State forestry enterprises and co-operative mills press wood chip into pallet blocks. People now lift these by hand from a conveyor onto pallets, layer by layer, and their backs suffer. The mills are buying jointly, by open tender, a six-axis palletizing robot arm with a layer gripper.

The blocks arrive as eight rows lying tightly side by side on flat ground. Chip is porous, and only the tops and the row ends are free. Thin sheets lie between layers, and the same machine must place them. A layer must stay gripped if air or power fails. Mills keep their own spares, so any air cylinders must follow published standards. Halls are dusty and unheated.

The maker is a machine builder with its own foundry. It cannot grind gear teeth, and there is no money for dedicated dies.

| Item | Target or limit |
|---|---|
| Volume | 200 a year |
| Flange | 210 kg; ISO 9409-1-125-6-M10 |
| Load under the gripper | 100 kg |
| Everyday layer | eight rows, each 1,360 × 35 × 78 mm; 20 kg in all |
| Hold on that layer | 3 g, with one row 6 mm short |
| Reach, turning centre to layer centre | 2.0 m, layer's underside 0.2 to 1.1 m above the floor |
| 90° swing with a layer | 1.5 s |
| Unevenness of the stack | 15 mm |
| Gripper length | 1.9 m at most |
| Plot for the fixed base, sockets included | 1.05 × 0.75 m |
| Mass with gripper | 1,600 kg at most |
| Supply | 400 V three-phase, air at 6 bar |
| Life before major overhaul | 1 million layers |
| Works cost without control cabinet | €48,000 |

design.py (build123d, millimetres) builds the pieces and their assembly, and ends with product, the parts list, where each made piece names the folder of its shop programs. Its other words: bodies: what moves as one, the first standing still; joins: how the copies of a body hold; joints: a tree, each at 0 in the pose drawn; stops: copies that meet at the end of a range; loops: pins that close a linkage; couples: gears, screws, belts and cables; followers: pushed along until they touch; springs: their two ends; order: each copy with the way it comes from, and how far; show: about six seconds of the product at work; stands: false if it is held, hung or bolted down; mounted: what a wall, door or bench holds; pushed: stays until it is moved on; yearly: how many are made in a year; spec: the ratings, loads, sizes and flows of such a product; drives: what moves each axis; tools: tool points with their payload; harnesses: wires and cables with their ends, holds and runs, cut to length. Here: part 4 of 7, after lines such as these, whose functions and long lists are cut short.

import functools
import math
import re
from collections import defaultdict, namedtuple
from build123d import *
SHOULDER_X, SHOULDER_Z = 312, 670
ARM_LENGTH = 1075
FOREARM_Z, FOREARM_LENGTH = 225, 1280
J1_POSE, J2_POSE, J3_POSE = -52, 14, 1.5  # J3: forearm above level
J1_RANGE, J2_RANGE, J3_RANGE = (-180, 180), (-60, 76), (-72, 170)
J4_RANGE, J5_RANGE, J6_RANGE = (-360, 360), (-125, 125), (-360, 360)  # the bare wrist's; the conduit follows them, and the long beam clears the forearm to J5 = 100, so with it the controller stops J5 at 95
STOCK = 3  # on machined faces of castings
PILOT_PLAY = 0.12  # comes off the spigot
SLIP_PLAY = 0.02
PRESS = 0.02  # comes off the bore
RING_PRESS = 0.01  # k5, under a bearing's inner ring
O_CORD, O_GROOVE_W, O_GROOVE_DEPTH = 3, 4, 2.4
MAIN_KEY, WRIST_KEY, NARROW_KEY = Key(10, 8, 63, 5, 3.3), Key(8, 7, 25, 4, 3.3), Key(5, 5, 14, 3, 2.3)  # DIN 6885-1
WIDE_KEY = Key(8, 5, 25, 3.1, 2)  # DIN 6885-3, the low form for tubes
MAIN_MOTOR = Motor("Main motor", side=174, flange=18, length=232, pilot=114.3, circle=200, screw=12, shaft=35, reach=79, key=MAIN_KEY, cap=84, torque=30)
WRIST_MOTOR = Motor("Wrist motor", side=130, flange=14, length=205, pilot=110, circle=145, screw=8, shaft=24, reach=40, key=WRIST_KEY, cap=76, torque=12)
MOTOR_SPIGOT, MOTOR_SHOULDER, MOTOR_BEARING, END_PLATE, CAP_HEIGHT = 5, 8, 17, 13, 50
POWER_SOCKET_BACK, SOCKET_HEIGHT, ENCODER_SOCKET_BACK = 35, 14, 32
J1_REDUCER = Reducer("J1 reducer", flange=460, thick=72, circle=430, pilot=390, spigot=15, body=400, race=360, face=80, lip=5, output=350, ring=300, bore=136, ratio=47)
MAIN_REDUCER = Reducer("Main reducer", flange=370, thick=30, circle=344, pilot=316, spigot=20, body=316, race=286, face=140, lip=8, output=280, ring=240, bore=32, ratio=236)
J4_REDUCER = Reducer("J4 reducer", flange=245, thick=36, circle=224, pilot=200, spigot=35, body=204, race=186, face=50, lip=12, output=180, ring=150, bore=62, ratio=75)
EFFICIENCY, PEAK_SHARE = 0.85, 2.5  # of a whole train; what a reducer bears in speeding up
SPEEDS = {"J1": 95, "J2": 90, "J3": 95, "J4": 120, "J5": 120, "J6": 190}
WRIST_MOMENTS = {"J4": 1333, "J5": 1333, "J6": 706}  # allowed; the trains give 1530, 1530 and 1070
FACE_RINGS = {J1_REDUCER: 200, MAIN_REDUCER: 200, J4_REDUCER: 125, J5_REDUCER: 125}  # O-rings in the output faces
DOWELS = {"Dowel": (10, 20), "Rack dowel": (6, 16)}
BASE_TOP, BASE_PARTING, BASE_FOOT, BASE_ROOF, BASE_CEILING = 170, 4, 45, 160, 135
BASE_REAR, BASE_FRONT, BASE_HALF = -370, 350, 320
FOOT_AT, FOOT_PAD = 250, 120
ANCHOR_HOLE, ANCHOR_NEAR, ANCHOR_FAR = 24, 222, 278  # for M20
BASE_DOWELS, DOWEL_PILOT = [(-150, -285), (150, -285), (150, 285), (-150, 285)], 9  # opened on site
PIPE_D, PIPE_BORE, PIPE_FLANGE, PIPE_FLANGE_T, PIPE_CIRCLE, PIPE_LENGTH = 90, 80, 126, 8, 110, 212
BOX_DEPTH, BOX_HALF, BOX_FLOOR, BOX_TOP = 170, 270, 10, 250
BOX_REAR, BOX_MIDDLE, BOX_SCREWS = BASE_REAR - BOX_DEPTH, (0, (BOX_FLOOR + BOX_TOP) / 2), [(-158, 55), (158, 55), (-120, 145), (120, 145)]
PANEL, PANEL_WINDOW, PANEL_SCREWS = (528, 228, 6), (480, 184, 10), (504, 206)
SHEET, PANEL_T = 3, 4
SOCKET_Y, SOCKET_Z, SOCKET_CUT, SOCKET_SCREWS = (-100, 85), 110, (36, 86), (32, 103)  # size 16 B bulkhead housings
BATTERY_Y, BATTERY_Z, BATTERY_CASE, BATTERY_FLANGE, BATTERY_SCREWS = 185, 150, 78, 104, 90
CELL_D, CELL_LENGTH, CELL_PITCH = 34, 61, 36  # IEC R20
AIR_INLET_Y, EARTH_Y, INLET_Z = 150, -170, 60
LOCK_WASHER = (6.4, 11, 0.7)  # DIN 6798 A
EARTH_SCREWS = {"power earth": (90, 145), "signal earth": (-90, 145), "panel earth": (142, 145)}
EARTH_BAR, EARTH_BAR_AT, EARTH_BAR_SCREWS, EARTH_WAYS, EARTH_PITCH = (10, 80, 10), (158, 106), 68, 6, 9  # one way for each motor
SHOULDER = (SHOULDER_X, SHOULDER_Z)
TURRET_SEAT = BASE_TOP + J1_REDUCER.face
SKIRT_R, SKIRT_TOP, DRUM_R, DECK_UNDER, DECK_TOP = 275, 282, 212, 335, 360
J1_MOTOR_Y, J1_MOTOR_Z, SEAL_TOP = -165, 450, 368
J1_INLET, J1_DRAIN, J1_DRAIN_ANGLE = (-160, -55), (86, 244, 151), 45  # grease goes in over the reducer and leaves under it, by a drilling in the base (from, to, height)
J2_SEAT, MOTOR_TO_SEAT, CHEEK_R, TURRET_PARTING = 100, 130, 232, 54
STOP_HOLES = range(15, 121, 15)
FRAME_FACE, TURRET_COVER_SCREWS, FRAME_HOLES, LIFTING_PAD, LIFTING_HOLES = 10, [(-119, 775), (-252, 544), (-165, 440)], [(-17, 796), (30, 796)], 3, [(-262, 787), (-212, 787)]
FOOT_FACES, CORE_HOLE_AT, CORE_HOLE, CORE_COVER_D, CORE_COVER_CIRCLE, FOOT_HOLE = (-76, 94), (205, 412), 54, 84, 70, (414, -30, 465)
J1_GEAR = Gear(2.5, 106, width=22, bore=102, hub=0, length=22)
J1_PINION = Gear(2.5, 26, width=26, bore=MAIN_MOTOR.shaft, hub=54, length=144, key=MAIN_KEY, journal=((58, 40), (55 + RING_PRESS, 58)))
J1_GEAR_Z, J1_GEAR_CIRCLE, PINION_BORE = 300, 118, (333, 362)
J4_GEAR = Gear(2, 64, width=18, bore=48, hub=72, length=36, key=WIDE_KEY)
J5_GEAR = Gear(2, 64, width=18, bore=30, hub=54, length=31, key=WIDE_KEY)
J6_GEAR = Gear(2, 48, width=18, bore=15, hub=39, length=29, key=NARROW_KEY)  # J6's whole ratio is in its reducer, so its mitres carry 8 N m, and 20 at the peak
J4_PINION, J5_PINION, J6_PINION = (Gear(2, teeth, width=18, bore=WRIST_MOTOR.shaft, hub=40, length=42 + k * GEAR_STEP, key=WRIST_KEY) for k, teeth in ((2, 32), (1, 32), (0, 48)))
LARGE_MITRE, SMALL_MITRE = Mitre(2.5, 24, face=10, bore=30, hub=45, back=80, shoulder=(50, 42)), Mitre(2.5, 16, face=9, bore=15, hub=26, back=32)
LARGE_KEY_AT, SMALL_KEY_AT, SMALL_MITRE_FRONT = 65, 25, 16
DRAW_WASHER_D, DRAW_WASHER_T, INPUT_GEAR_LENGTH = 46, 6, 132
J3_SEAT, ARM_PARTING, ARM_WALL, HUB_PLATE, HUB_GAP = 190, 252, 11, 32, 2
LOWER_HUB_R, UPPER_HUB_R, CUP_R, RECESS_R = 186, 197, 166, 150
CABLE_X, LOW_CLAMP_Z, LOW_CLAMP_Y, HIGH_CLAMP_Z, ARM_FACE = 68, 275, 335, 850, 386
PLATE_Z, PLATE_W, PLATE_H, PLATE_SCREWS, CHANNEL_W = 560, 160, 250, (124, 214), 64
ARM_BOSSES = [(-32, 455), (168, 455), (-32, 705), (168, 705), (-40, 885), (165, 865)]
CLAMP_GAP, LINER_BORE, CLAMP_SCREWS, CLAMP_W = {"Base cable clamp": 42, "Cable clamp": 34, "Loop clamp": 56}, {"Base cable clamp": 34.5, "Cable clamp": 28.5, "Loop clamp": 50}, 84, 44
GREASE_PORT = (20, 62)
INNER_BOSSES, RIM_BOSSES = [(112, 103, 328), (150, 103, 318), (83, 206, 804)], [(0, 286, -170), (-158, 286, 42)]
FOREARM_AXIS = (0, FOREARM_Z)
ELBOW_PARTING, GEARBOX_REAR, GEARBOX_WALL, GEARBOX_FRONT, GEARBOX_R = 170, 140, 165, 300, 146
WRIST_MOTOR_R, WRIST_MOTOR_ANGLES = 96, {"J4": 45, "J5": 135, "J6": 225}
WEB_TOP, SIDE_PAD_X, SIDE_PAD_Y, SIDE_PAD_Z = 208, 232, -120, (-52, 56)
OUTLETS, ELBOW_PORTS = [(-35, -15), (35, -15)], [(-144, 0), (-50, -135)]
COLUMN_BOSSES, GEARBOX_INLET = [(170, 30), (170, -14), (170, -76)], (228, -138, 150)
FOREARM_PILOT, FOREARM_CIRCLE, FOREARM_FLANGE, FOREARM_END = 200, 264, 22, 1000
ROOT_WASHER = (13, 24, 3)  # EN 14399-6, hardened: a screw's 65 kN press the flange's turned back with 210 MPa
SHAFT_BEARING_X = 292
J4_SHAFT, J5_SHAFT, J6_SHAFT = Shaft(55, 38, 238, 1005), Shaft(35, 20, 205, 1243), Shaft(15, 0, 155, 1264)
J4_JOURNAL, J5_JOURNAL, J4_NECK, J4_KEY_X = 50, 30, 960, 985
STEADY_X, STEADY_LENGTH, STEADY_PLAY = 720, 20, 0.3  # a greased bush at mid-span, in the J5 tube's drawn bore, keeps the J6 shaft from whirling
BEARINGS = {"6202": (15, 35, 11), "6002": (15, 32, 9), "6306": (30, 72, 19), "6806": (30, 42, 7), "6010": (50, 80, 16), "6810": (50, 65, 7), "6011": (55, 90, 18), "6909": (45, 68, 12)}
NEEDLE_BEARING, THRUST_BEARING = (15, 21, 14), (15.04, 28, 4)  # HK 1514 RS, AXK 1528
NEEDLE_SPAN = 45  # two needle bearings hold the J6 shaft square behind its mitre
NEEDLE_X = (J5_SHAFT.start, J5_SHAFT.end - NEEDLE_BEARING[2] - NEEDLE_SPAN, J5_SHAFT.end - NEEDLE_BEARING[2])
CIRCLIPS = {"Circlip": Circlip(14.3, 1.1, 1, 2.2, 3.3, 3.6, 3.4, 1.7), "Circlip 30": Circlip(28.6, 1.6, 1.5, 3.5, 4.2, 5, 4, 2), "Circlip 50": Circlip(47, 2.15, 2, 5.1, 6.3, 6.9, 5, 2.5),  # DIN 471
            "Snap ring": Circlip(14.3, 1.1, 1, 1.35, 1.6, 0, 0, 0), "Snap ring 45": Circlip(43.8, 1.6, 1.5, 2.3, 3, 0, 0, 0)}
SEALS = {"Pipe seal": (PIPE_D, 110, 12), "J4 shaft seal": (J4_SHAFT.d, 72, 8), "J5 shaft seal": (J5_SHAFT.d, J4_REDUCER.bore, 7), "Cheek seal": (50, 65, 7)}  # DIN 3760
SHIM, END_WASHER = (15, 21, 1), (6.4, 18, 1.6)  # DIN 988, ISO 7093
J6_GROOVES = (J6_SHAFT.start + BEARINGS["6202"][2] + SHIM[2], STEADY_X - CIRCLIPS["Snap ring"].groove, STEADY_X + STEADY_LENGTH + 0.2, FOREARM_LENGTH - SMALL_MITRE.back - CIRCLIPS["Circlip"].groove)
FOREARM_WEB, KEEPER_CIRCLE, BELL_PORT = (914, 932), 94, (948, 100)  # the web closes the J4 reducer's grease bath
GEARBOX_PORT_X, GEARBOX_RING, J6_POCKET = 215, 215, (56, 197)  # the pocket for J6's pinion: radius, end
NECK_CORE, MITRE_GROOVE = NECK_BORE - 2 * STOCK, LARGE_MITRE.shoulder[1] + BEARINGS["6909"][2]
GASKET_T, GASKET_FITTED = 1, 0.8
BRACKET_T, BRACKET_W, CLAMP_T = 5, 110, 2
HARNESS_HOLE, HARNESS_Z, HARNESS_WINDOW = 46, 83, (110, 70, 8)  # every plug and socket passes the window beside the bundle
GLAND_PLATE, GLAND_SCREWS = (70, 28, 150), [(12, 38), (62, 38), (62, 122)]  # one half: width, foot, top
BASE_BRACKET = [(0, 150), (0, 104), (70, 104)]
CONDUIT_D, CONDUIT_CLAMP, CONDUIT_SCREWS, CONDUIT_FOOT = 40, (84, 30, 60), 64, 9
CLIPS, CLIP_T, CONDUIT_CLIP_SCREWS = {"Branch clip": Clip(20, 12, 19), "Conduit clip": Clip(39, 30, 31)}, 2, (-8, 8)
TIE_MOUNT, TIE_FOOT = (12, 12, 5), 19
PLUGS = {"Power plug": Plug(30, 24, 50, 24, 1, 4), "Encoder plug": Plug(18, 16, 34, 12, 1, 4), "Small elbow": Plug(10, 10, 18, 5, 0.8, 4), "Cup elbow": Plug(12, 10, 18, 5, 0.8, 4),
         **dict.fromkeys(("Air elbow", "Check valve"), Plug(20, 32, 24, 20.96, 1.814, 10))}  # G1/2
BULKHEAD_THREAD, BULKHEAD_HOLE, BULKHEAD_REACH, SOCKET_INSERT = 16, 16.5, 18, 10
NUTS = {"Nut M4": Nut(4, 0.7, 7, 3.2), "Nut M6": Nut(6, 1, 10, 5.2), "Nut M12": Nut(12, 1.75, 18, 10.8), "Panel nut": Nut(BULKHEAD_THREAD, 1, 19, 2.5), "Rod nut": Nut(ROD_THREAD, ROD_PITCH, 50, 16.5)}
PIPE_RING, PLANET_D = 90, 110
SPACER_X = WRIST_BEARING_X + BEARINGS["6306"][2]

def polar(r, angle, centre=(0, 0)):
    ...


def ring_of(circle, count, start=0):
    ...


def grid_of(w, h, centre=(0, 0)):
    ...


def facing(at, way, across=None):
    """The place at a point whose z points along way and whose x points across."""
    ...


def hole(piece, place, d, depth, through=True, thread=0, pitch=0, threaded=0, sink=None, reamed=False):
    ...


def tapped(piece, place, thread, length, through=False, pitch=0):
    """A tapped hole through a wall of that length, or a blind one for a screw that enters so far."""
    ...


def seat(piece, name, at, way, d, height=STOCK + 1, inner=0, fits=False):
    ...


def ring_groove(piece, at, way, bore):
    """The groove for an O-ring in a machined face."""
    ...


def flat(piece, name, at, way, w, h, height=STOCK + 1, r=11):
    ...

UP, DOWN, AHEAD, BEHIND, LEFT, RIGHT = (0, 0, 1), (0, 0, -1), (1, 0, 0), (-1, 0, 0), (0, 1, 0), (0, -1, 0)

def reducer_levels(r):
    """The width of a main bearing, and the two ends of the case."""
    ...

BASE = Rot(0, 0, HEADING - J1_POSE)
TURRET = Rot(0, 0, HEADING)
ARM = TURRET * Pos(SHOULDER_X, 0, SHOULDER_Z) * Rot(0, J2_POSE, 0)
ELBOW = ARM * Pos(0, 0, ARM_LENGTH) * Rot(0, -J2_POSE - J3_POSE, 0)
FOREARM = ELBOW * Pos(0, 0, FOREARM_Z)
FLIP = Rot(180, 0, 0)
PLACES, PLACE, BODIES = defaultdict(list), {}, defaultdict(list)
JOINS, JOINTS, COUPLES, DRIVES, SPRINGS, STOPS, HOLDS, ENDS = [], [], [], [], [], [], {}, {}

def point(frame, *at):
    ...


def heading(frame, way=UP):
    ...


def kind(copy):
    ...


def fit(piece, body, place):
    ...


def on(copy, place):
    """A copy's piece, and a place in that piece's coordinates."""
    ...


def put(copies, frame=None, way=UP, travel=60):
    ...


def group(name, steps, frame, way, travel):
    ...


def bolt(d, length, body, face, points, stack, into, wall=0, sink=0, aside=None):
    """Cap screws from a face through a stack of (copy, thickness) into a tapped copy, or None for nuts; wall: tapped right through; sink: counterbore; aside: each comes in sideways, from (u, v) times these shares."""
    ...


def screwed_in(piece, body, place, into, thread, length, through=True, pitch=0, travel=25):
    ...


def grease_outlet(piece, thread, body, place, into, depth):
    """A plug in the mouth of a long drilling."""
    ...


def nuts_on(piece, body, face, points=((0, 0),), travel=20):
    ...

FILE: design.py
def dowel_in(place, host, mate=None, wall=0, mate_wall=0, piece="Dowel", body="flange"):
    """A dowel pressed half way into a face of host, and its hole in mate; a wall is reamed right through."""
    d, length = DOWELS[piece]
    for copy, mouth, thick in ((host, place, wall), (mate, place * FLIP, mate_wall)):
        if copy:
            hole(*on(copy, mouth), d, thick or length / 2 + 2, bool(thick), reamed=True)
    JOINS.append([fit(piece, body, place * Pos(0, 0, -length / 2)), host, "press"])
    return put(last(piece), place, UP, length)


def last(piece):
    return f"{piece}-{len(PLACES[piece])}"


def hinge(name, fixed, moves, frame, way=UP, travel=None, pose=0):
    JOINTS.append({"name": name, "type": "hinge", "on": fixed, "moves": moves, "at": point(frame), "axis": heading(frame, way)} | ({"range": [end - pose for end in travel]} if travel else {}))


def slide(name, fixed, frame, way, travel, moves=None):
    JOINTS.append({"name": name, "type": "slide", "on": fixed, "moves": moves or name, "at": point(frame), "axis": heading(frame, way), "range": list(travel)})


def couple(follows, drive, ratio, follower, driver, **more):
    COUPLES.append({"follows": follows, "drive": drive, "ratio": ratio, "between": [follower, driver], **more})


def coupled(joint, other, ratio, follower, driver, rolling):
    # A shaft of the wrist's train has one hinge, and turns by the sum of its own axis and those that it passes.
    hinged, share = next(j for j in JOINTS if j["name"] == joint), f"{joint} with {other[-2:]}"
    JOINTS.insert(JOINTS.index(hinged), hinged | {"name": share, "moves": share})
    next(copies for copies in BODIES.values() if rolling in copies).remove(rolling)
    hinged["on"], BODIES[share] = share, [rolling]
    couple(share, other, ratio, follower, driver)


def bearing(size, place, shaft, shaft_body, housing, housing_body):
    """Both rings are pressed in; with no housing named, the outer ring floats in its bore."""
    rings = [fit(f"Bearing {size} inner", shaft_body, place), fit(f"Bearing {size} outer", housing_body, place)]
    JOINS.extend([ring, host, "press"] for ring, host in zip(rings, (shaft, housing)) if host)
    return rings


def seal_in(piece, body, place, housing, way, travel):
    JOINS.append([fit(piece, body, place), housing, "press"])
    return put(last(piece), place, way, travel)


def key_in(shaft, d, at, key, body):
    """A parallel key in its keyseat on the shaft's +x side."""
    floor = (d / 2 - key.seat, 0, at)
    if shaft.endswith("-1"):
        flat(kind(shaft), "keyseat", floor, AHEAD, key.width, key.length, key.seat + 0.5, key.width / 2)
    copy = fit(f"Key {key.width}x{key.length}", body, PLACE[shaft] * facing(floor, AHEAD))
    JOINS.append([copy, shaft, "press"])
    return put(copy, PLACE[shaft], AHEAD, 10)


def sealed(bore, body, face, travel=60):
    """An O-ring in the groove under a face."""
    return put(fit(f"O-ring {bore}", body, face * Pos(0, 0, -O_GROOVE_DEPTH / 2)), face, UP, travel)


def face_sealed(r, body, place):
    return sealed(FACE_RINGS[r], body, place * Pos(0, 0, r.face), 90)


def motor_ring(m):
    return math.ceil(m.pilot) + 4


def motor(axis, m, body, place, key_way, plug_turn):
    """A servo motor with its plugs; gives its copies, its rotor's place and the steps that follow its fitting."""
    shaft = facing(place.position, heading(place), key_way)
    copies = [fit(m.name, body, place), fit(m.name + " rotor", axis + " rotor", shaft)] + [fit(f"{m.name} {part}", body, place) for part in ("stator", "brake", "encoder", "cap")]
    cap = copies[-1]
    copies += [fit(m.name + " bearing", body, place * Pos(0, 0, z)) for z in (-m.flange - 10, 50 - MOTOR_BEARING - m.length)]
    hinge(axis + " rotor", body, axis + " rotor", place)
    plugs = bolt(4, 16, body, place * Pos(0, 0, -m.length - END_PLATE) * FLIP, ring_of(m.side - 5, 4, 22.5), [(cap, END_PLATE)], copies[0], sink=4)
    for piece, host, r, z, by in (("Power plug", copies[0], m.side / 2, POWER_SOCKET_BACK, "M23 6"), ("Encoder plug", cap, m.cap / 2, -ENCODER_SOCKET_BACK, "M17 8")):
        socket = place * facing((r + SOCKET_HEIGHT, 0, z - m.length), AHEAD, DOWN) * Rot(0, 0, plug_turn)
        plug, size = fit(piece, body, socket), PLUGS[piece]
        tapped(*on(host, socket), size.thread, size.stud, pitch=size.pitch)
        ENDS[f"{axis} {piece.split()[0].lower()}"] = {"on": host, "drawn": plug, "by": by, "keyed": "labels", "at": point(socket, size.reach, 0, size.rise), "out": heading(socket, AHEAD)}
        plugs += put(plug, socket, UP, 12)
    return copies, shaft, plugs


def motor_screws(m, copy, body, housing, length):
    return bolt(m.screw, length, body, PLACE[copy] * Pos(0, 0, -m.flange) * FLIP, ring_of(m.circle, 4, 45), [(copy, m.flange)], housing)


def reducer(r, place, case_body, carrier_body, carrier_place=None):
    """Case, carrier and the two main bearings."""
    ball, back, top = reducer_levels(r)
    return [fit(r.name + " case", case_body, place), fit(r.name + " carrier", carrier_body, carrier_place or place)] + [fit(r.name + " bearing", case_body, place * Pos(0, 0, z)) for z in (back, top - ball)]


def pinion_on(axis, gear, m, rotor, shaft, screw):
    """A pinion keyed on a motor's shaft and drawn against its shoulder."""
    body, end = axis + " rotor", MOTOR_SHOULDER + gear.length
    pinion, washer = fit(axis + " pinion", body, shaft * Pos(0, 0, end) * FLIP), fit("Draw washer", body, shaft * Pos(0, 0, end))
    steps = put(pinion, shaft, UP, m.reach)
    if gear.journal:  # a bearing beside the teeth takes their force off the motor's shaft
        rings = bearing("6011", PLACE[pinion] * Pos(0, 0, gear.journal[0][1]), pinion, body, "Turret-1", "turret")
        steps = group(axis + " pinion", put(pinion) + put(rings, shaft, DOWN, gear.length), shaft, UP, m.reach)
    return steps + put(washer, shaft) + bolt(8, screw, body, shaft * Pos(0, 0, end + DRAW_WASHER_T), [(0, 0)], [(None, end + DRAW_WASHER_T - m.reach)], rotor)


def drive(joint, copies, rated, peak, speed, **more):
    DRIVES.append({"joint": joint, "by": copies[:2], "rated": rated, "peak": peak, "speed": speed, **more})


def servo_drive(axis, copies, rated, **more):
    drive(axis, copies, round(rated), round(PEAK_SHARE * rated), SPEEDS[axis], brake=True, **more)


def cable_clamp(name, body, face, into, wall=0):
    """A clamp over the harness, which runs along the face's y."""
    piece = "Base cable clamp" if name in ("base", "pipe") else "Loop clamp" if name in ("turret", "arm low") else "Cable clamp"
    clamp, liner = fit(piece, body, face), fit(piece + " liner", body, face)
    HOLDS[name] = {"by": liner, "at": point(face, 0, 0, CLAMP_GAP[piece] / 2), "along": heading(face, LEFT)}
    return put(liner, face, UP, 20) + put(clamp, face, UP, CLAMP_GAP[piece] + 4) + bolt(5, 8 if wall else 10, body, face * Pos(0, 0, CLAMP_T), ring_of(CLAMP_SCREWS, 2), [(clamp, CLAMP_T)], into, wall)


def conduit_clamp(name, body, face, into, wall=0):
    clamp = fit("Conduit clamp", body, face)
    HOLDS[name] = {"by": clamp, "at": point(face, 0, 0, CONDUIT_CLAMP[2] / 2), "along": heading(face, LEFT)}
    return put(clamp, face, UP, 20) + bolt(5, 14 if wall else 20, body, face * Pos(0, 0, CONDUIT_FOOT), ring_of(CONDUIT_SCREWS, 2), [(clamp, CONDUIT_FOOT)], into, wall)


def clip_on(name, piece, body, face, into, d, length, rows=(0,), wall=0):
    clip, size = fit(piece, body, face), CLIPS[piece]
    HOLDS[name] = {"by": clip, "at": point(face, 0, 0, size.bore / 2 + CLIP_T), "along": heading(face, LEFT)}
    return put(clip, face, UP, 20) + bolt(d, length, body, face * Pos(size.foot, 0, CLIP_T), [(0, v) for v in rows], [(clip, CLIP_T)], into, wall)


def tie_on(name, bundle, face, into, wall=0):
    """A mount, to which a bundle of that diameter is tied along the face's y."""
    mount = fit("Tie mount", "gripper", face)
    HOLDS[name] = {"tie": mount, "at": point(face, 0, 0, TIE_MOUNT[2] + bundle / 2), "along": heading(face, LEFT)}
    return put(mount, face, UP, 10) + bolt(4, 8, "gripper", face * Pos(TIE_FOOT, 0, CLIP_T), [(0, 0)], [(mount, CLIP_T)], into, wall)


def bulkhead_in(piece, body, place, sheet, thick):
    hole(*on(sheet, place), BULKHEAD_HOLE, thick)
    return put(fit(piece, body, place), place, UP, 25) + nuts_on("Panel nut", body, place * Pos(0, 0, -thick) * FLIP)


def earth_screw(name, length, place, sheet, into):
    """A ring terminal under a screw of its own, on a toothed washer that bites through the paint."""
    top = place * Pos(0, 0, LOCK_WASHER[2])
    steps = put(fit("Earth lock washer", "base", place), place, UP, 10) + bolt(6, length, "base", top, [(0, 0)], [(None, LOCK_WASHER[2]), (sheet, PANEL_T)], into)
    ENDS[name] = {"on": last(f"Screw M6x{length}"), "by": "ring M6", "at": point(top), "out": heading(BASE), "row": heading(top)}
    return steps

def lay_base():
    base = fit("Base", "base", BASE)
    for foot in grid_of(2 * FOOT_AT, 2 * FOOT_AT):
        flat("Base", "foot", (*foot, 0), DOWN, FOOT_PAD + 6, FOOT_PAD + 6)
    for x, y in grid_of(2 * ANCHOR_NEAR, 2 * ANCHOR_FAR) + grid_of(2 * ANCHOR_FAR, 2 * ANCHOR_NEAR):
        hole("Base", facing((x, y, 0), DOWN), ANCHOR_HOLE, BASE_FOOT)
    for x, y in BASE_DOWELS:
        hole("Base", facing((x, y, BASE_FOOT), UP), DOWEL_PILOT, BASE_FOOT - BASE_PARTING)
    seat("Base", "rim", (0, 0, BASE_TOP + STOCK), UP, J1_REDUCER.output + 26, inner=J1_REDUCER.output - 24)
    seat("Base", "grease channel", (0, 0, BASE_TOP - 4), UP, 2 * J1_DRAIN[0] + 16, 4, PIPE_FLANGE + 6)
    seat("Base", "reducer seat", (0, 0, BASE_TOP), UP, J1_REDUCER.output, STOCK, PIPE_BORE - 4, fits=True)
    seat("Base", "pipe register", (0, 0, BASE_TOP - PIPE_FLANGE_T), UP, PIPE_FLANGE, PIPE_FLANGE_T, PIPE_BORE - 4, fits=True)
    seat("Base", "screw seat", (0, 0, BASE_CEILING), DOWN, J1_REDUCER.ring + 32, inner=J1_REDUCER.ring - 48)
    ring_groove("Base", (0, 0, BASE_TOP - PIPE_FLANGE_T), UP, PIPE_RING)
    pipe = fit("Cable pipe", "base", BASE * Pos(0, 0, BASE_TOP - PIPE_FLANGE_T))
    steps = put(base) + sealed(PIPE_RING, "base", PLACE[pipe]) + put(pipe, BASE) + bolt(6, 16, "base", BASE * Pos(0, 0, BASE_TOP), ring_of(PIPE_CIRCLE, 4, 45), [(pipe, PIPE_FLANGE_T)], base)

    start, mouth, z = J1_DRAIN
    hole("Base", facing((*polar(start, J1_DRAIN_ANGLE), BASE_TOP - 4), UP), 10, BASE_TOP - 4 - z, False)
    steps += grease_outlet("Set screw M16x12", 16, "base", BASE * Rot(0, 0, J1_DRAIN_ANGLE) * facing((mouth, 0, z), AHEAD), base, mouth - start + 8)

    box, frame, wall = fit("Connector box", "base", BASE), fit("Box frame", "base", BASE), BASE * facing((BASE_REAR - PANEL_T, 0, 0), BEHIND, RIGHT)
    JOINS.append([frame, box, "weld"])  # tight all round
    steps += group("connector box", put(box) + put(frame, BASE, BEHIND, 180), BASE, BEHIND, 60) + bolt(6, 12, "base", wall, BOX_SCREWS, [(box, PANEL_T)], base)
    gland = wall * Pos(0, 0, SHEET)
    halves = {1: fit("Gland plate", "base", wall), -1: fit("Gland plate", "base", gland * Rot(0, 180, 0))}  # bedded in sealant
    over_the_sill = [[travel * w for w in way] for travel, way in ((20, heading(wall)), (30, heading(BASE)), (BOX_DEPTH + 30, heading(wall)))]
    for side, half in halves.items():
        (screws,) = bolt(5, 8, "base", gland, [(side * u, v) for u, v in GLAND_SCREWS], [(half, SHEET)], box, PANEL_T)
        steps += [{"put": [half], "path": [[30 * w for w in heading(wall, (side, 0, 0))], *over_the_sill]}, {"put": screws["put"], "path": over_the_sill}]
        if side > 0:
            steps += put(fit("Harness grommet", "base", gland * Pos(0, HARNESS_Z)), wall, BEHIND, 30)
    bar = fit("Earth bar", "base", wall * Pos(*EARTH_BAR_AT))  # its seat is left bare
    steps += put(bar, wall, UP, 20) + bolt(5, 25, "base", PLACE[bar] * Pos(0, 0, EARTH_BAR[2]), ring_of(EARTH_BAR_SCREWS, 2, 90), [(bar, EARTH_BAR[2]), (box, PANEL_T)], base)
    ENDS["earth bar"] = {"on": bar, "by": "ferrule", "at": point(PLACE[bar], -EARTH_BAR[0] / 2, 0, EARTH_BAR[2] / 2), "out": heading(wall, BEHIND), "row": heading(BASE), "pitch": EARTH_PITCH}
    for name, at in EARTH_SCREWS.items():
        steps += earth_screw(name, 12, wall * Pos(*at), box, base)
    bracket = fit("Base cable bracket", "base", BASE * facing((BASE_REAR - PANEL_T - SHEET, 0, 0), UP, BEHIND))
    built = put(bracket) + cable_clamp("base", "base", BASE * facing((BASE_REAR - SHEET - 46, 0, BASE_BRACKET[-1][1]), DOWN, LEFT), bracket, BRACKET_T)
    steps += group("base clamp", built, wall, UP, 200)
    for side, half in halves.items():
        steps += bolt(6, 20, "base", gland * Pos(0, 0, BRACKET_T), [(side * 35, 142)], [(bracket, BRACKET_T), (half, SHEET), (box, PANEL_T)], base)
    return steps


def lay_panel():
    """The connector panel with its sockets and the encoder batteries."""
    inside = BASE * facing((BOX_REAR - PANEL_T - GASKET_FITTED, 0, 0), BEHIND, RIGHT)
    panel, gasket, outside = fit("Connector panel", "base", inside), fit("Panel gasket", "base", inside * Pos(0, 0, -GASKET_T)), inside * Pos(0, 0, PANEL_T)
    steps = put(panel)
    for name, y in zip(("power", "signal"), SOCKET_Y):
        place = outside * Pos(-y, SOCKET_Z, 0)
        socket = fit("Panel socket", "base", place)
        steps += put(socket, place) + bolt(4, 8, "base", place * Pos(0, 0, 4), grid_of(*SOCKET_SCREWS), [(socket, 4)], panel, PANEL_T)
        ENDS[name] = {"on": panel, "drawn": socket, "by": "heavy-duty 40", "amps": 16, "keyed": "coding pins", "at": point(place, 0, 0, -14), "out": heading(place, DOWN)}
    place = outside * Pos(-BATTERY_Y, BATTERY_Z, 0)
    case, cap = fit("Battery case", "base", place), fit("Battery cap", "base", place * Pos(0, 0, 4))
    steps += put(case, place, UP, 80) + bolt(4, 8, "base", place * Pos(0, 0, 4), grid_of(BATTERY_SCREWS, BATTERY_SCREWS), [(case, 4)], panel, PANEL_T)
    cells = [fit("Cell", "base", place * (Pos(*at, 4) * FLIP if k % 2 else Pos(*at, 4 - CELL_LENGTH))) for k, at in enumerate(grid_of(CELL_PITCH, CELL_PITCH))]
    steps += put(cells, place, UP, 70) + put(cap, place) + bolt(4, 16, "base", place * Pos(0, 0, 12), ring_of(66, 2), [(cap, 8)], case)
    ENDS["battery"] = {"on": case, "by": "spade 4.8", "at": point(place, BATTERY_CASE / 2, 20, -45), "out": heading(place, AHEAD), "row": heading(place), "pitch": 12}
    place = outside * Pos(-AIR_INLET_Y, INLET_Z, 0)
    steps += bulkhead_in("Air union", "base", place, panel, PANEL_T)
    ENDS["air in"] = {"on": last("Air union"), "by": "fitting", "at": point(place, 0, 0, -BULKHEAD_REACH), "out": heading(place, DOWN)}
    place = outside * Pos(-EARTH_Y, INLET_Z, 0)  # the cabinet's earth lead goes between the two nuts
    steps += earth_screw("earth stud", 20, place * Pos(0, 0, -PANEL_T) * FLIP, panel, None)
    steps += nuts_on("Nut M6", "base", place) + nuts_on("Nut M6", "base", place * Pos(0, 0, NUTS["Nut M6"].thick))
    points = [(i * PANEL_SCREWS[0] / 4, BOX_MIDDLE[1] + j * PANEL_SCREWS[1] / 2) for i in range(-2, 3) for j in (-1, 0, 1) if j or abs(i) == 2]
    return put(gasket, outside) + group("panel", steps, outside, UP, 200) + bolt(4, 10, "base", outside, points, [(panel, PANEL_T), (gasket, GASKET_FITTED)], "Box frame-1", PANEL_T)


def main_drive(axis, housing, body, seat_place, across, plug_turn):
    """J2 and J3 share reducer, input gear and motor. Gives the steps for the reducer and those for the motor."""
    r, m, piece = MAIN_REDUCER, MAIN_MOTOR, kind(housing)
    at = on(housing, seat_place)[1].position
    seat(piece, "reducer seat", at, LEFT, 2 * UPPER_HUB_R + 4 if axis == "J3" else r.flange + 16, inner=r.pilot - 10)
    seat(piece, "reducer register", at - Vector(0, r.spigot + 2, 0), LEFT, r.pilot, r.spigot + 2, r.pilot - 48, fits=True)
    seat(piece, "motor seat", at - Vector(0, MOTOR_TO_SEAT, 0), RIGHT, 254, inner=m.pilot - 10)
    seat(piece, "motor register", at - Vector(0, MOTOR_TO_SEAT - 8, 0), RIGHT, m.pilot, 8, m.pilot - 48, fits=True)
    unit = reducer(r, seat_place, body, "lower arm", facing(seat_place.position, heading(ARM, LEFT), heading(ARM, AHEAD)))
    steps = group(axis + " reducer", put(unit) + sealed(r.pilot + 2, body, seat_place * FLIP) + face_sealed(r, "lower arm", seat_place), seat_place, UP, 60)
    steps += bolt(12, 35, body, seat_place * Pos(0, 0, r.thick), ring_of(r.circle, 16, 11.25), [(unit[0], r.thick)], housing, sink=13)
    place = facing((seat_place * Pos(0, 0, -MOTOR_TO_SEAT)).position, heading(seat_place), across)
    copies, shaft, plugs = motor(axis, m, body, place, across, plug_turn)
    gear, end = fit("Main reducer input", axis + " rotor", shaft), MOTOR_SHOULDER + INPUT_GEAR_LENGTH
    built = put(copies) + sealed(motor_ring(m), body, place, 90) + put(gear, shaft, UP, m.reach) + bolt(8, 80, axis + " rotor", shaft * Pos(0, 0, end), [(0, 0)], [(None, end - m.reach)], copies[1])
    couple(axis + " rotor", axis, r.ratio, gear, unit[1], unit=True)
    servo_drive(axis, copies, m.torque * r.ratio * EFFICIENCY)
    return steps, group(axis + " motor", built, place, DOWN, 220) + motor_screws(m, copies[0], body, housing, 35) + plugs


def lay_turret():
    turret, r = fit("Turret", "turret", TURRET), J1_REDUCER
    hinge("J1", "base", "turret", TURRET * Pos(0, 0, TURRET_SEAT), UP, J1_RANGE, J1_POSE)
    seat("Turret", "J1 seat", (0, 0, TURRET_SEAT), DOWN, r.flange + 20, inner=r.pilot - 10)
    seat("Turret", "J1 register", (0, 0, TURRET_SEAT + r.spigot + 2), DOWN, r.pilot, r.spigot + 2, r.pilot - 48, fits=True)
    _, seal_d, seal_w = SEALS["Pipe seal"]
    seat("Turret", "seal bore", (0, 0, DECK_UNDER + seal_w), DOWN, seal_d, seal_w, 60, fits=True)
    seat("Turret", "pinion bearing bore", (0, J1_MOTOR_Y, PINION_BORE[0]), UP, BEARINGS["6011"][1] - RING_PRESS, PINION_BORE[1] + 6 - PINION_BORE[0])
    flat("Turret", "J1 motor seat", (0, J1_MOTOR_Y, J1_MOTOR_Z), UP, 184, 184)
    seat("Turret", "J1 motor register", (0, J1_MOTOR_Y, J1_MOTOR_Z - 8), UP, MAIN_MOTOR.pilot, 8, MAIN_MOTOR.pilot - 48, fits=True)
    for angle in STOP_HOLES:  # for the optional range stops
        x, z = polar(CHEEK_R - 20, angle, SHOULDER)
        tapped("Turret", facing((x, 97, z), LEFT), 12, 51, True)
    for y, thread, points in ((LIFTING_PAD, 12, LIFTING_HOLES), (FRAME_FACE, 8, FRAME_HOLES)):
        for x, z in points:
            tapped("Turret", facing((x, y, z), RIGHT), thread, 1.5 * thread)
    tapped("Turret", facing(FOOT_HOLE, (3, 0, -1)), 16, 28, True)  # for a lifting eye

    under = facing((0, 0, TURRET_SEAT), DOWN)
    unit = reducer(r, TURRET * under, "turret", "base", BASE * under) + [fit("J1 reducer input", "J1 gear", TURRET * under)]
    wheel = fit("J1 centre gear", "J1 gear", TURRET * facing((0, 0, J1_GEAR_Z), UP, RIGHT))
    hinge("J1 gear", "turret", "J1 gear", PLACE[wheel])
    built = put(unit) + sealed(r.pilot + 2, "turret", TURRET * Pos(0, 0, TURRET_SEAT)) + face_sealed(r, "base", BASE * under) + put(wheel, TURRET)
    built += bolt(6, 30, "J1 gear", PLACE[wheel] * Pos(0, 0, J1_GEAR.width), ring_of(J1_GEAR_CIRCLE, 6), [(wheel, J1_GEAR.width)], unit[-1])
    steps = put(turret) + seal_in("Pipe seal", "turret", TURRET * Pos(0, 0, DECK_UNDER + seal_w) * FLIP, turret, UP, 120) + group("J1 reducer", built, TURRET, DOWN, 100)
    steps += bolt(12, 80, "turret", TURRET * under * Pos(0, 0, r.thick), ring_of(r.circle, 16, 11.25), [(unit[0], r.thick)], turret, sink=13)
    swing_stop, dog = lay_j1_stop()
    steps = swing_stop + group("turret", steps + dog, TURRET, UP, 240)
    steps += bolt(16, 60, "base", BASE * facing((0, 0, BASE_CEILING), DOWN), ring_of(r.ring, 12), [("Base-1", BASE_TOP - BASE_CEILING)], unit[1])
    edging = fit("Pipe edging", "base", PLACE["Cable pipe-1"] * Pos(0, 0, PIPE_LENGTH))
    JOINS.append([edging, "Cable pipe-1", "press"])
    steps += put(edging, TURRET, UP, 20)

    place = TURRET * facing((0, J1_MOTOR_Y, J1_MOTOR_Z), DOWN, BEHIND)
    copies, shaft, plugs = motor("J1", MAIN_MOTOR, "turret", place, heading(TURRET, (*polar(1, 90 + 180 / J1_PINION.teeth), 0)), 90)
    built = put(copies) + sealed(motor_ring(MAIN_MOTOR), "turret", place, 90) + pinion_on("J1", J1_PINION, MAIN_MOTOR, copies[1], shaft, 100)
    steps += group("J1 motor", built, TURRET, UP, 230) + motor_screws(MAIN_MOTOR, copies[0], "turret", turret, 35) + plugs
    couple("J1 gear", "J1", -r.ratio, unit[-1], unit[1], unit=True)
    couple("J1 rotor", "J1 gear", J1_GEAR.teeth / J1_PINION.teeth, "J1 pinion-1", wheel)
    servo_drive("J1", copies, MAIN_MOTOR.torque * r.ratio * J1_GEAR.teeth / J1_PINION.teeth * EFFICIENCY)

    steps += screwed_in("Grease nipple", "turret", TURRET * facing((*J1_INLET, DECK_TOP), UP), turret, 6, DECK_TOP - DECK_UNDER)
    return steps + screwed_in("Grease nipple", "turret", TURRET * facing((SHOULDER_X + 108, J2_SEAT - MOTOR_TO_SEAT, SHOULDER_Z), RIGHT), turret, 6, 32)


def hub_screws(centre, level, carrier):
    """Three groups of ten screws hold a hub of the lower arm to its reducer."""
    face = level + MAIN_REDUCER.face
    seat("Lower arm", "reducer seat", (0, face, centre[1]), RIGHT, MAIN_REDUCER.output, 4, 176, fits=True)
    seat("Lower arm", "screw seat", (0, face + HUB_PLATE, centre[1]), LEFT, MAIN_REDUCER.ring + 30, 3, MAIN_REDUCER.ring - 50)
    outside = ARM * facing((0, face + HUB_PLATE, centre[1]), LEFT)
    points = [polar(MAIN_REDUCER.ring / 2, 120 * third + 10.5 * k + 10) for third in range(3) for k in range(10)]
    steps = bolt(12, 55, "lower arm", outside, points, [("Lower arm-1", HUB_PLATE)], carrier)
    return steps + bolt(12, 12, "lower arm", outside * Pos(0, 0, -12), [(GREASE_PORT[0], -GREASE_PORT[1])], [], "Lower arm-1", HUB_PLATE - 14)


def lay_lower_arm():
    steps, motor_steps = main_drive("J2", "Turret-1", "turret", TURRET * facing((SHOULDER_X, J2_SEAT, SHOULDER_Z), LEFT), DOWN, 90)
    arm = fit("Lower arm", "lower arm", ARM)
    hinge("J2", "turret", "lower arm", ARM * Pos(0, J2_SEAT, 0), LEFT, J2_RANGE, J2_POSE)
    flat("Lower arm", "plate pad", (CABLE_X, ARM_FACE, PLATE_Z), LEFT, PLATE_W + 18, PLATE_H + 18)
    flat("Lower arm", "clamp pad", (CABLE_X, LOW_CLAMP_Y, LOW_CLAMP_Z), LEFT, 130, 64)
    flat("Lower arm", "clamp pad", (CABLE_X, ARM_FACE, HIGH_CLAMP_Z), LEFT, 130, 64)
    for x, z in ARM_BOSSES:
        seat("Lower arm", "boss", (x, ARM_FACE, z), LEFT, 36)
        tapped("Lower arm", facing((x, ARM_FACE, z), LEFT), 10, 12)
    for way, points in ((RIGHT, INNER_BOSSES), (LEFT, RIM_BOSSES)):
        for at in points:
            tapped("Lower arm", facing(at, way), 8, 8)
    return steps + put(arm, ARM, LEFT, 320) + hub_screws((0, 0), J2_SEAT, "Main reducer carrier-1") + motor_steps


def lay_elbow():
    housing = fit("Elbow housing", "forearm", ELBOW)
    hinge("J3", "lower arm", "forearm", ELBOW * Pos(0, J3_SEAT, 0), RIGHT, J3_RANGE, J2_POSE + J3_POSE)
    steps, motor_steps = main_drive("J3", housing, "forearm", ELBOW * facing((0, J3_SEAT, 0), LEFT), heading(ELBOW, DOWN), 90)
    steps = group("elbow", put(housing) + steps, ELBOW, RIGHT, 130) + hub_screws((0, ARM_LENGTH), J3_SEAT, "Main reducer carrier-2")
    steps += bolt(10, 12, "forearm", ELBOW * facing((0, 116, 0), RIGHT), ELBOW_PORTS, [], housing, 14)
    steps += screwed_in("Grease nipple", "forearm", ELBOW * facing((-106, J3_SEAT - MOTOR_TO_SEAT, 0), RIGHT), housing, 6, 36)
    steps += bolt(12, 12, "forearm", FOREARM * Pos(0, 0, GEARBOX_R + 4), [(GEARBOX_PORT_X, 0)], [], housing, 21)
    steps += bolt(12, 12, "forearm", FOREARM * facing((0, -GEARBOX_R - 4, 0), RIGHT), [(GEARBOX_PORT_X, 0)], [], housing, 21)
    steps += bolt(8, 12, "forearm", ELBOW * facing((0, SIDE_PAD_Y, 0), RIGHT), COLUMN_BOSSES[:2], [], housing)
    for x, z in COLUMN_BOSSES[2:] + [(SIDE_PAD_X + u, SIDE_PAD_Z[0]) for u, _ in ring_of(CONDUIT_SCREWS, 2)]:
        tapped("Elbow housing", facing((x, SIDE_PAD_Y, z), RIGHT), 8, 12)
    return steps + motor_steps + screwed_in("Grease nipple", "forearm", ELBOW * facing(GEARBOX_INLET, RIGHT), housing, 6, 36)


def mitre_on(shaft, body, place):
    """A small mitre gear, keyed and held by an end screw."""
    gear, washer = fit("Small mitre gear", body, place), fit("End washer", body, place * Pos(0, 0, SMALL_MITRE_FRONT) * FLIP)
    return put(gear, place, DOWN, 30) + put(washer, place, DOWN, 10) + bolt(6, 12, body, PLACE[washer] * Pos(0, 0, END_WASHER[2]), [(0, 0)], [(None, END_WASHER[2])], shaft)


def set_screw_in(gear, body, hub, bore, at):
    length = math.ceil((hub - bore) / 2)
    return screwed_in(f"Set screw M6x{length}", body, PLACE[gear] * facing((-bore / 2 - length, 0, at), BEHIND), gear, 6, length + 1, travel=length + 2)


ALONG = FOREARM * facing((0, 0, 0), AHEAD, UP)  # the three shafts: z along the forearm, keys on top


def centre_gear(axis, gear, pinion):
    """Keyed on its shaft's rear end, in line with the pinion's teeth."""
    body, start = axis + " shaft", GEARBOX_REAR + MOTOR_SHOULDER + pinion.length - pinion.width
    wheel = fit(axis + " centre gear", body, ALONG * Pos(0, 0, start))
    steps = key_in(body + "-1", gear.bore, start + gear.length - gear.key.length / 2 - 2, gear.key, body) + put(wheel, ALONG, DOWN, 60)
    return steps + set_screw_in(wheel, body, gear.hub, gear.bore, (gear.width + gear.length) / 2)


def on_shaft(piece, axis, x, way, travel):
    return put(fit(piece, axis + " shaft", ALONG * Pos(0, 0, x)), ALONG, way, travel)


def lay_shafts(forearm):
    """The three shafts go into the forearm from the front. J4's is located at the elbow, J5's in the wrist, and J6's on the two ends of J5's; their other bearings float."""
    j4, j5, j6 = (fit(axis + " shaft", axis + " shaft", ALONG) for axis in ("J4", "J5", "J6"))
    rear, keepers = ALONG * Pos(0, 0, SHAFT_BEARING_X), ring_of(KEEPER_CIRCLE, 3)
    steps = put(forearm) + put(bearing("6010", rear, j4, "J4 shaft", forearm, "forearm"), ALONG, DOWN, 20) + nuts_on("End washer", "forearm", rear * FLIP, keepers)
    steps += bolt(6, 16, "forearm", rear * FLIP * Pos(0, 0, END_WASHER[2]), keepers, [(None, END_WASHER[2])], forearm)
    steps += group("J4 shaft", put(j4) + key_in(j4, J4_JOURNAL, J4_KEY_X, WIDE_KEY, "J4 shaft"), ALONG, UP, 780)
    steps += seal_in("J4 shaft seal", "forearm", ALONG * Pos(0, 0, FOREARM_WEB[1] - SEALS["J4 shaft seal"][2]), forearm, UP, 90)
    steps += on_shaft("Circlip 50", "J4", SHAFT_BEARING_X - CIRCLIPS["Circlip 50"].thick, DOWN, 60) + centre_gear("J4", J4_GEAR, J4_PINION)

    built = put(j6) + on_shaft("Snap ring", "J6", J6_GROOVES[1], UP, 560) + on_shaft("Steady bush", "J6", STEADY_X, UP, 560) + on_shaft("Snap ring", "J6", J6_GROOVES[2], UP, 560) + put(j5, ALONG, UP, 1100)
    for x, way, travel in zip(NEEDLE_X, (DOWN, UP, UP), (70, 70 + NEEDLE_SPAN, 70)):
        built += put([fit(piece, "J5 shaft", ALONG * Pos(0, 0, x)) for piece in ("Needle bearing", "Needle rollers")], ALONG, way, travel)
        JOINS.append([last("Needle bearing"), j5, "press"])
    steps += group("inner shafts", built, ALONG, UP, 900) + put(bearing("6806", ALONG * Pos(0, 0, J4_SHAFT.start), j5, "J5 shaft", None, "J4 shaft"), ALONG, DOWN, 100)
    steps += centre_gear("J5", J5_GEAR, J5_PINION) + on_shaft("Thrust bearing", "J6", J5_SHAFT.end, UP, 25) + on_shaft("Circlip", "J6", J5_SHAFT.end + THRUST_BEARING[2], UP, 25)
    steps += on_shaft("Thrust bearing", "J6", J5_SHAFT.start - THRUST_BEARING[2], DOWN, 60) + centre_gear("J6", J6_GEAR, J6_PINION)  # pushed up to take out the end play
    steps += on_shaft("Circlip", "J6", J6_GROOVES[0], DOWN, 20) + on_shaft("Shim", "J6", J6_GROOVES[0] - SHIM[2], DOWN, 20)
    return steps + put(bearing("6202", ALONG * Pos(0, 0, J6_SHAFT.start), j6, "J6 shaft", None, "forearm"), ALONG, DOWN, 20)


def lay_forearm():
    """Gearbox, concentric shafts, forearm, J4 reducer and the three wrist motors."""
    housing, r, m = "Elbow housing-1", J4_REDUCER, WRIST_MOTOR
    forearm = fit("Forearm", "forearm", FOREARM)
    seat("Elbow housing", "forearm seat", (GEARBOX_FRONT, *FOREARM_AXIS), AHEAD, 2 * GEARBOX_R + 8, inner=FOREARM_PILOT - 10)
    seat("Elbow housing", "forearm register", (GEARBOX_FRONT - 10, *FOREARM_AXIS), AHEAD, FOREARM_PILOT, 10, FOREARM_PILOT - 48, fits=True)
    seat("Elbow housing", "bearing seat", (J6_SHAFT.start - 2, *FOREARM_AXIS), AHEAD, BEARINGS["6202"][1] + SLIP_PLAY, 15, fits=True)
    ring_groove("Elbow housing", (GEARBOX_FRONT, *FOREARM_AXIS), AHEAD, GEARBOX_RING)
    seat("Forearm", "spigot end", (SHAFT_BEARING_X, 0, 0), BEHIND, FOREARM_PILOT + 10)
    seat("Forearm", "flange", (GEARBOX_FRONT, 0, 0), BEHIND, 2 * GEARBOX_R + 6, 12, FOREARM_PILOT - PILOT_PLAY)
    seat("Forearm", "screw seat", (GEARBOX_FRONT + FOREARM_FLANGE, 0, 0), AHEAD, 2 * GEARBOX_R + 6, inner=FOREARM_CIRCLE - ROOT_WASHER[1] - 3)
    seat("Forearm", "bearing seat", (SHAFT_BEARING_X + 16, 0, 0), BEHIND, BEARINGS["6010"][1] - PRESS, 16, fits=True)
    seat("Forearm", "reducer seat", (FOREARM_END, 0, 0), AHEAD, r.flange + 6, inner=r.pilot - 10)
    seat("Forearm", "reducer register", (FOREARM_END - r.spigot - 2, 0, 0), AHEAD, r.pilot, r.spigot + 2, r.pilot - 48, fits=True)
    _, seal_d, seal_w = SEALS["J4 shaft seal"]
    seat("Forearm", "seal bore", (FOREARM_WEB[1] - seal_w, 0, 0), AHEAD, seal_d, seal_w + STOCK, fits=True)
    shafts, motors = lay_shafts(forearm), []
    for axis, gear, pinion, screw in (("J6", J6_GEAR, J6_PINION, 35), ("J5", J5_GEAR, J5_PINION, 65), ("J4", J4_GEAR, J4_PINION, 100)):
        angle = WRIST_MOTOR_ANGLES[axis]
        y, z = polar(WRIST_MOTOR_R, angle, FOREARM_AXIS)
        flat("Elbow housing", "wrist motor seat", (GEARBOX_REAR, y, z), BEHIND, m.side + 22, m.side + 22)
        seat("Elbow housing", "wrist motor register", (GEARBOX_REAR + 7, y, z), BEHIND, m.pilot, 7, m.pilot - 48, fits=True)
        place = ELBOW * facing((GEARBOX_REAR, y, z), AHEAD, UP if y > 0 else RIGHT)
        copies, shaft, plugs = motor(axis, m, "forearm", place, heading(ELBOW, (0, *polar(1, angle + 180 / pinion.teeth))), 0)
        built = put(copies) + sealed(motor_ring(m), "forearm", place) + pinion_on(axis, pinion, m, copies[1], shaft, screw)
        motors += group(axis + " motor", built, place, DOWN, 150) + motor_screws(m, copies[0], "forearm", housing, 25) + plugs
        couple(axis + " rotor", axis + " shaft", -gear.teeth / pinion.teeth, axis + " pinion-1", axis + " centre gear-1")
        servo_drive(axis, copies, WRIST_MOMENTS[axis], **({} if axis == "J4" else {"with": "J4"}))  # J6's motor turns with J5 as well
    steps = sealed(GEARBOX_RING, "forearm", ALONG * Pos(0, 0, GEARBOX_FRONT))
    back, points = ALONG * Pos(0, 0, GEARBOX_FRONT + FOREARM_FLANGE), ring_of(FOREARM_CIRCLE, 12)
    steps += group("forearm", shafts, ALONG, UP, 160)
    steps += [{"put": [fit("Root washer", "forearm", back * Pos(u, v))], "path": [[10 * w for w in heading(back)], [110 * w for w in heading(back, (u, v, 0))]]} for u, v in points]
    steps += bolt(12, 45, "forearm", back * Pos(0, 0, ROOT_WASHER[2]), points, [(None, ROOT_WASHER[2]), (forearm, FOREARM_FLANGE)], housing) + motors

    place = ALONG * Pos(0, 0, FOREARM_END)
    unit = reducer(r, place, "forearm", "wrist") + [fit("J4 reducer input", "J4 shaft", place)]
    steps += group("J4 reducer", put(unit) + sealed(r.pilot + 2, "forearm", place * FLIP) + face_sealed(r, "wrist", place), ALONG, UP, 320)
    steps += bolt(8, 50, "forearm", place * Pos(0, 0, r.thick), ring_of(r.circle, 16, 11.25), [(unit[0], r.thick)], forearm, sink=9)
    x, floor = BELL_PORT
    seat("Forearm", "port recess", (x, -floor, 0), RIGHT, 22, 20)
    steps += screwed_in("Grease nipple", "forearm", FOREARM * facing((x, -floor, 0), RIGHT), forearm, 6, 22)
    steps += screwed_in("Set screw M10x6", "forearm", FOREARM * Rot(40, 0, 0) * facing((x, 0, floor + 6), (-0.9, 0, 1)), forearm, 10, 20)  # the outlet
    steps += seal_in("J5 shaft seal", "wrist", place * Pos(0, 0, r.face - SEALS["J5 shaft seal"][2] - 2), unit[1], UP, 240)
    steps += put(bearing("6306", place * Pos(0, 0, r.face), "J5 shaft-1", "J5 shaft", "Wrist body-1", "wrist"), ALONG, UP, 230) + on_shaft("Circlip 30", "J5", SPACER_X, UP, 210)
    apex = ALONG * Pos(0, 0, FOREARM_LENGTH) * FLIP
    mitre = fit("Large mitre gear", "J5 shaft", apex)
    steps += put(fit("Mitre spacer", "J5 shaft", apex * Pos(0, 0, LARGE_MITRE.back)), ALONG, UP, 210)
    steps += key_in("J6 shaft-1", J6_SHAFT.d, FOREARM_LENGTH - SMALL_KEY_AT, NARROW_KEY, "J6 shaft")
    support = bearing("6909", apex * Pos(0, 0, LARGE_MITRE.shoulder[1]), mitre, "J5 shaft", None, "wrist")  # open, so that the grease passes on to the neck's outlet
    built = put(mitre) + put(support, apex, UP, 45) + put(fit("Snap ring 45", "J5 shaft", apex * Pos(0, 0, MITRE_GROOVE)), apex, UP, 30)
    steps += key_in("J5 shaft-1", LARGE_MITRE.bore, FOREARM_LENGTH - LARGE_KEY_AT, WIDE_KEY, "J5 shaft") + group("J5 mitre", built, ALONG, UP, 70)
    steps += set_screw_in(mitre, "J5 shaft", LARGE_MITRE.hub, LARGE_MITRE.bore, LARGE_KEY_AT)
    steps += mitre_on("J6 shaft-1", "J6 shaft", apex)
    hinge("J4", "forearm", "wrist", place, UP, J4_RANGE)
    hinge("J4 shaft", "forearm", "J4 shaft", ALONG * Pos(0, 0, SHAFT_BEARING_X))
    hinge("J5 shaft", "wrist", "J5 shaft", place)
    hinge("J6 shaft", "wrist", "J6 shaft", place)
    couple("J4 shaft", "J4", r.ratio, unit[-1], unit[1], unit=True)
    return steps
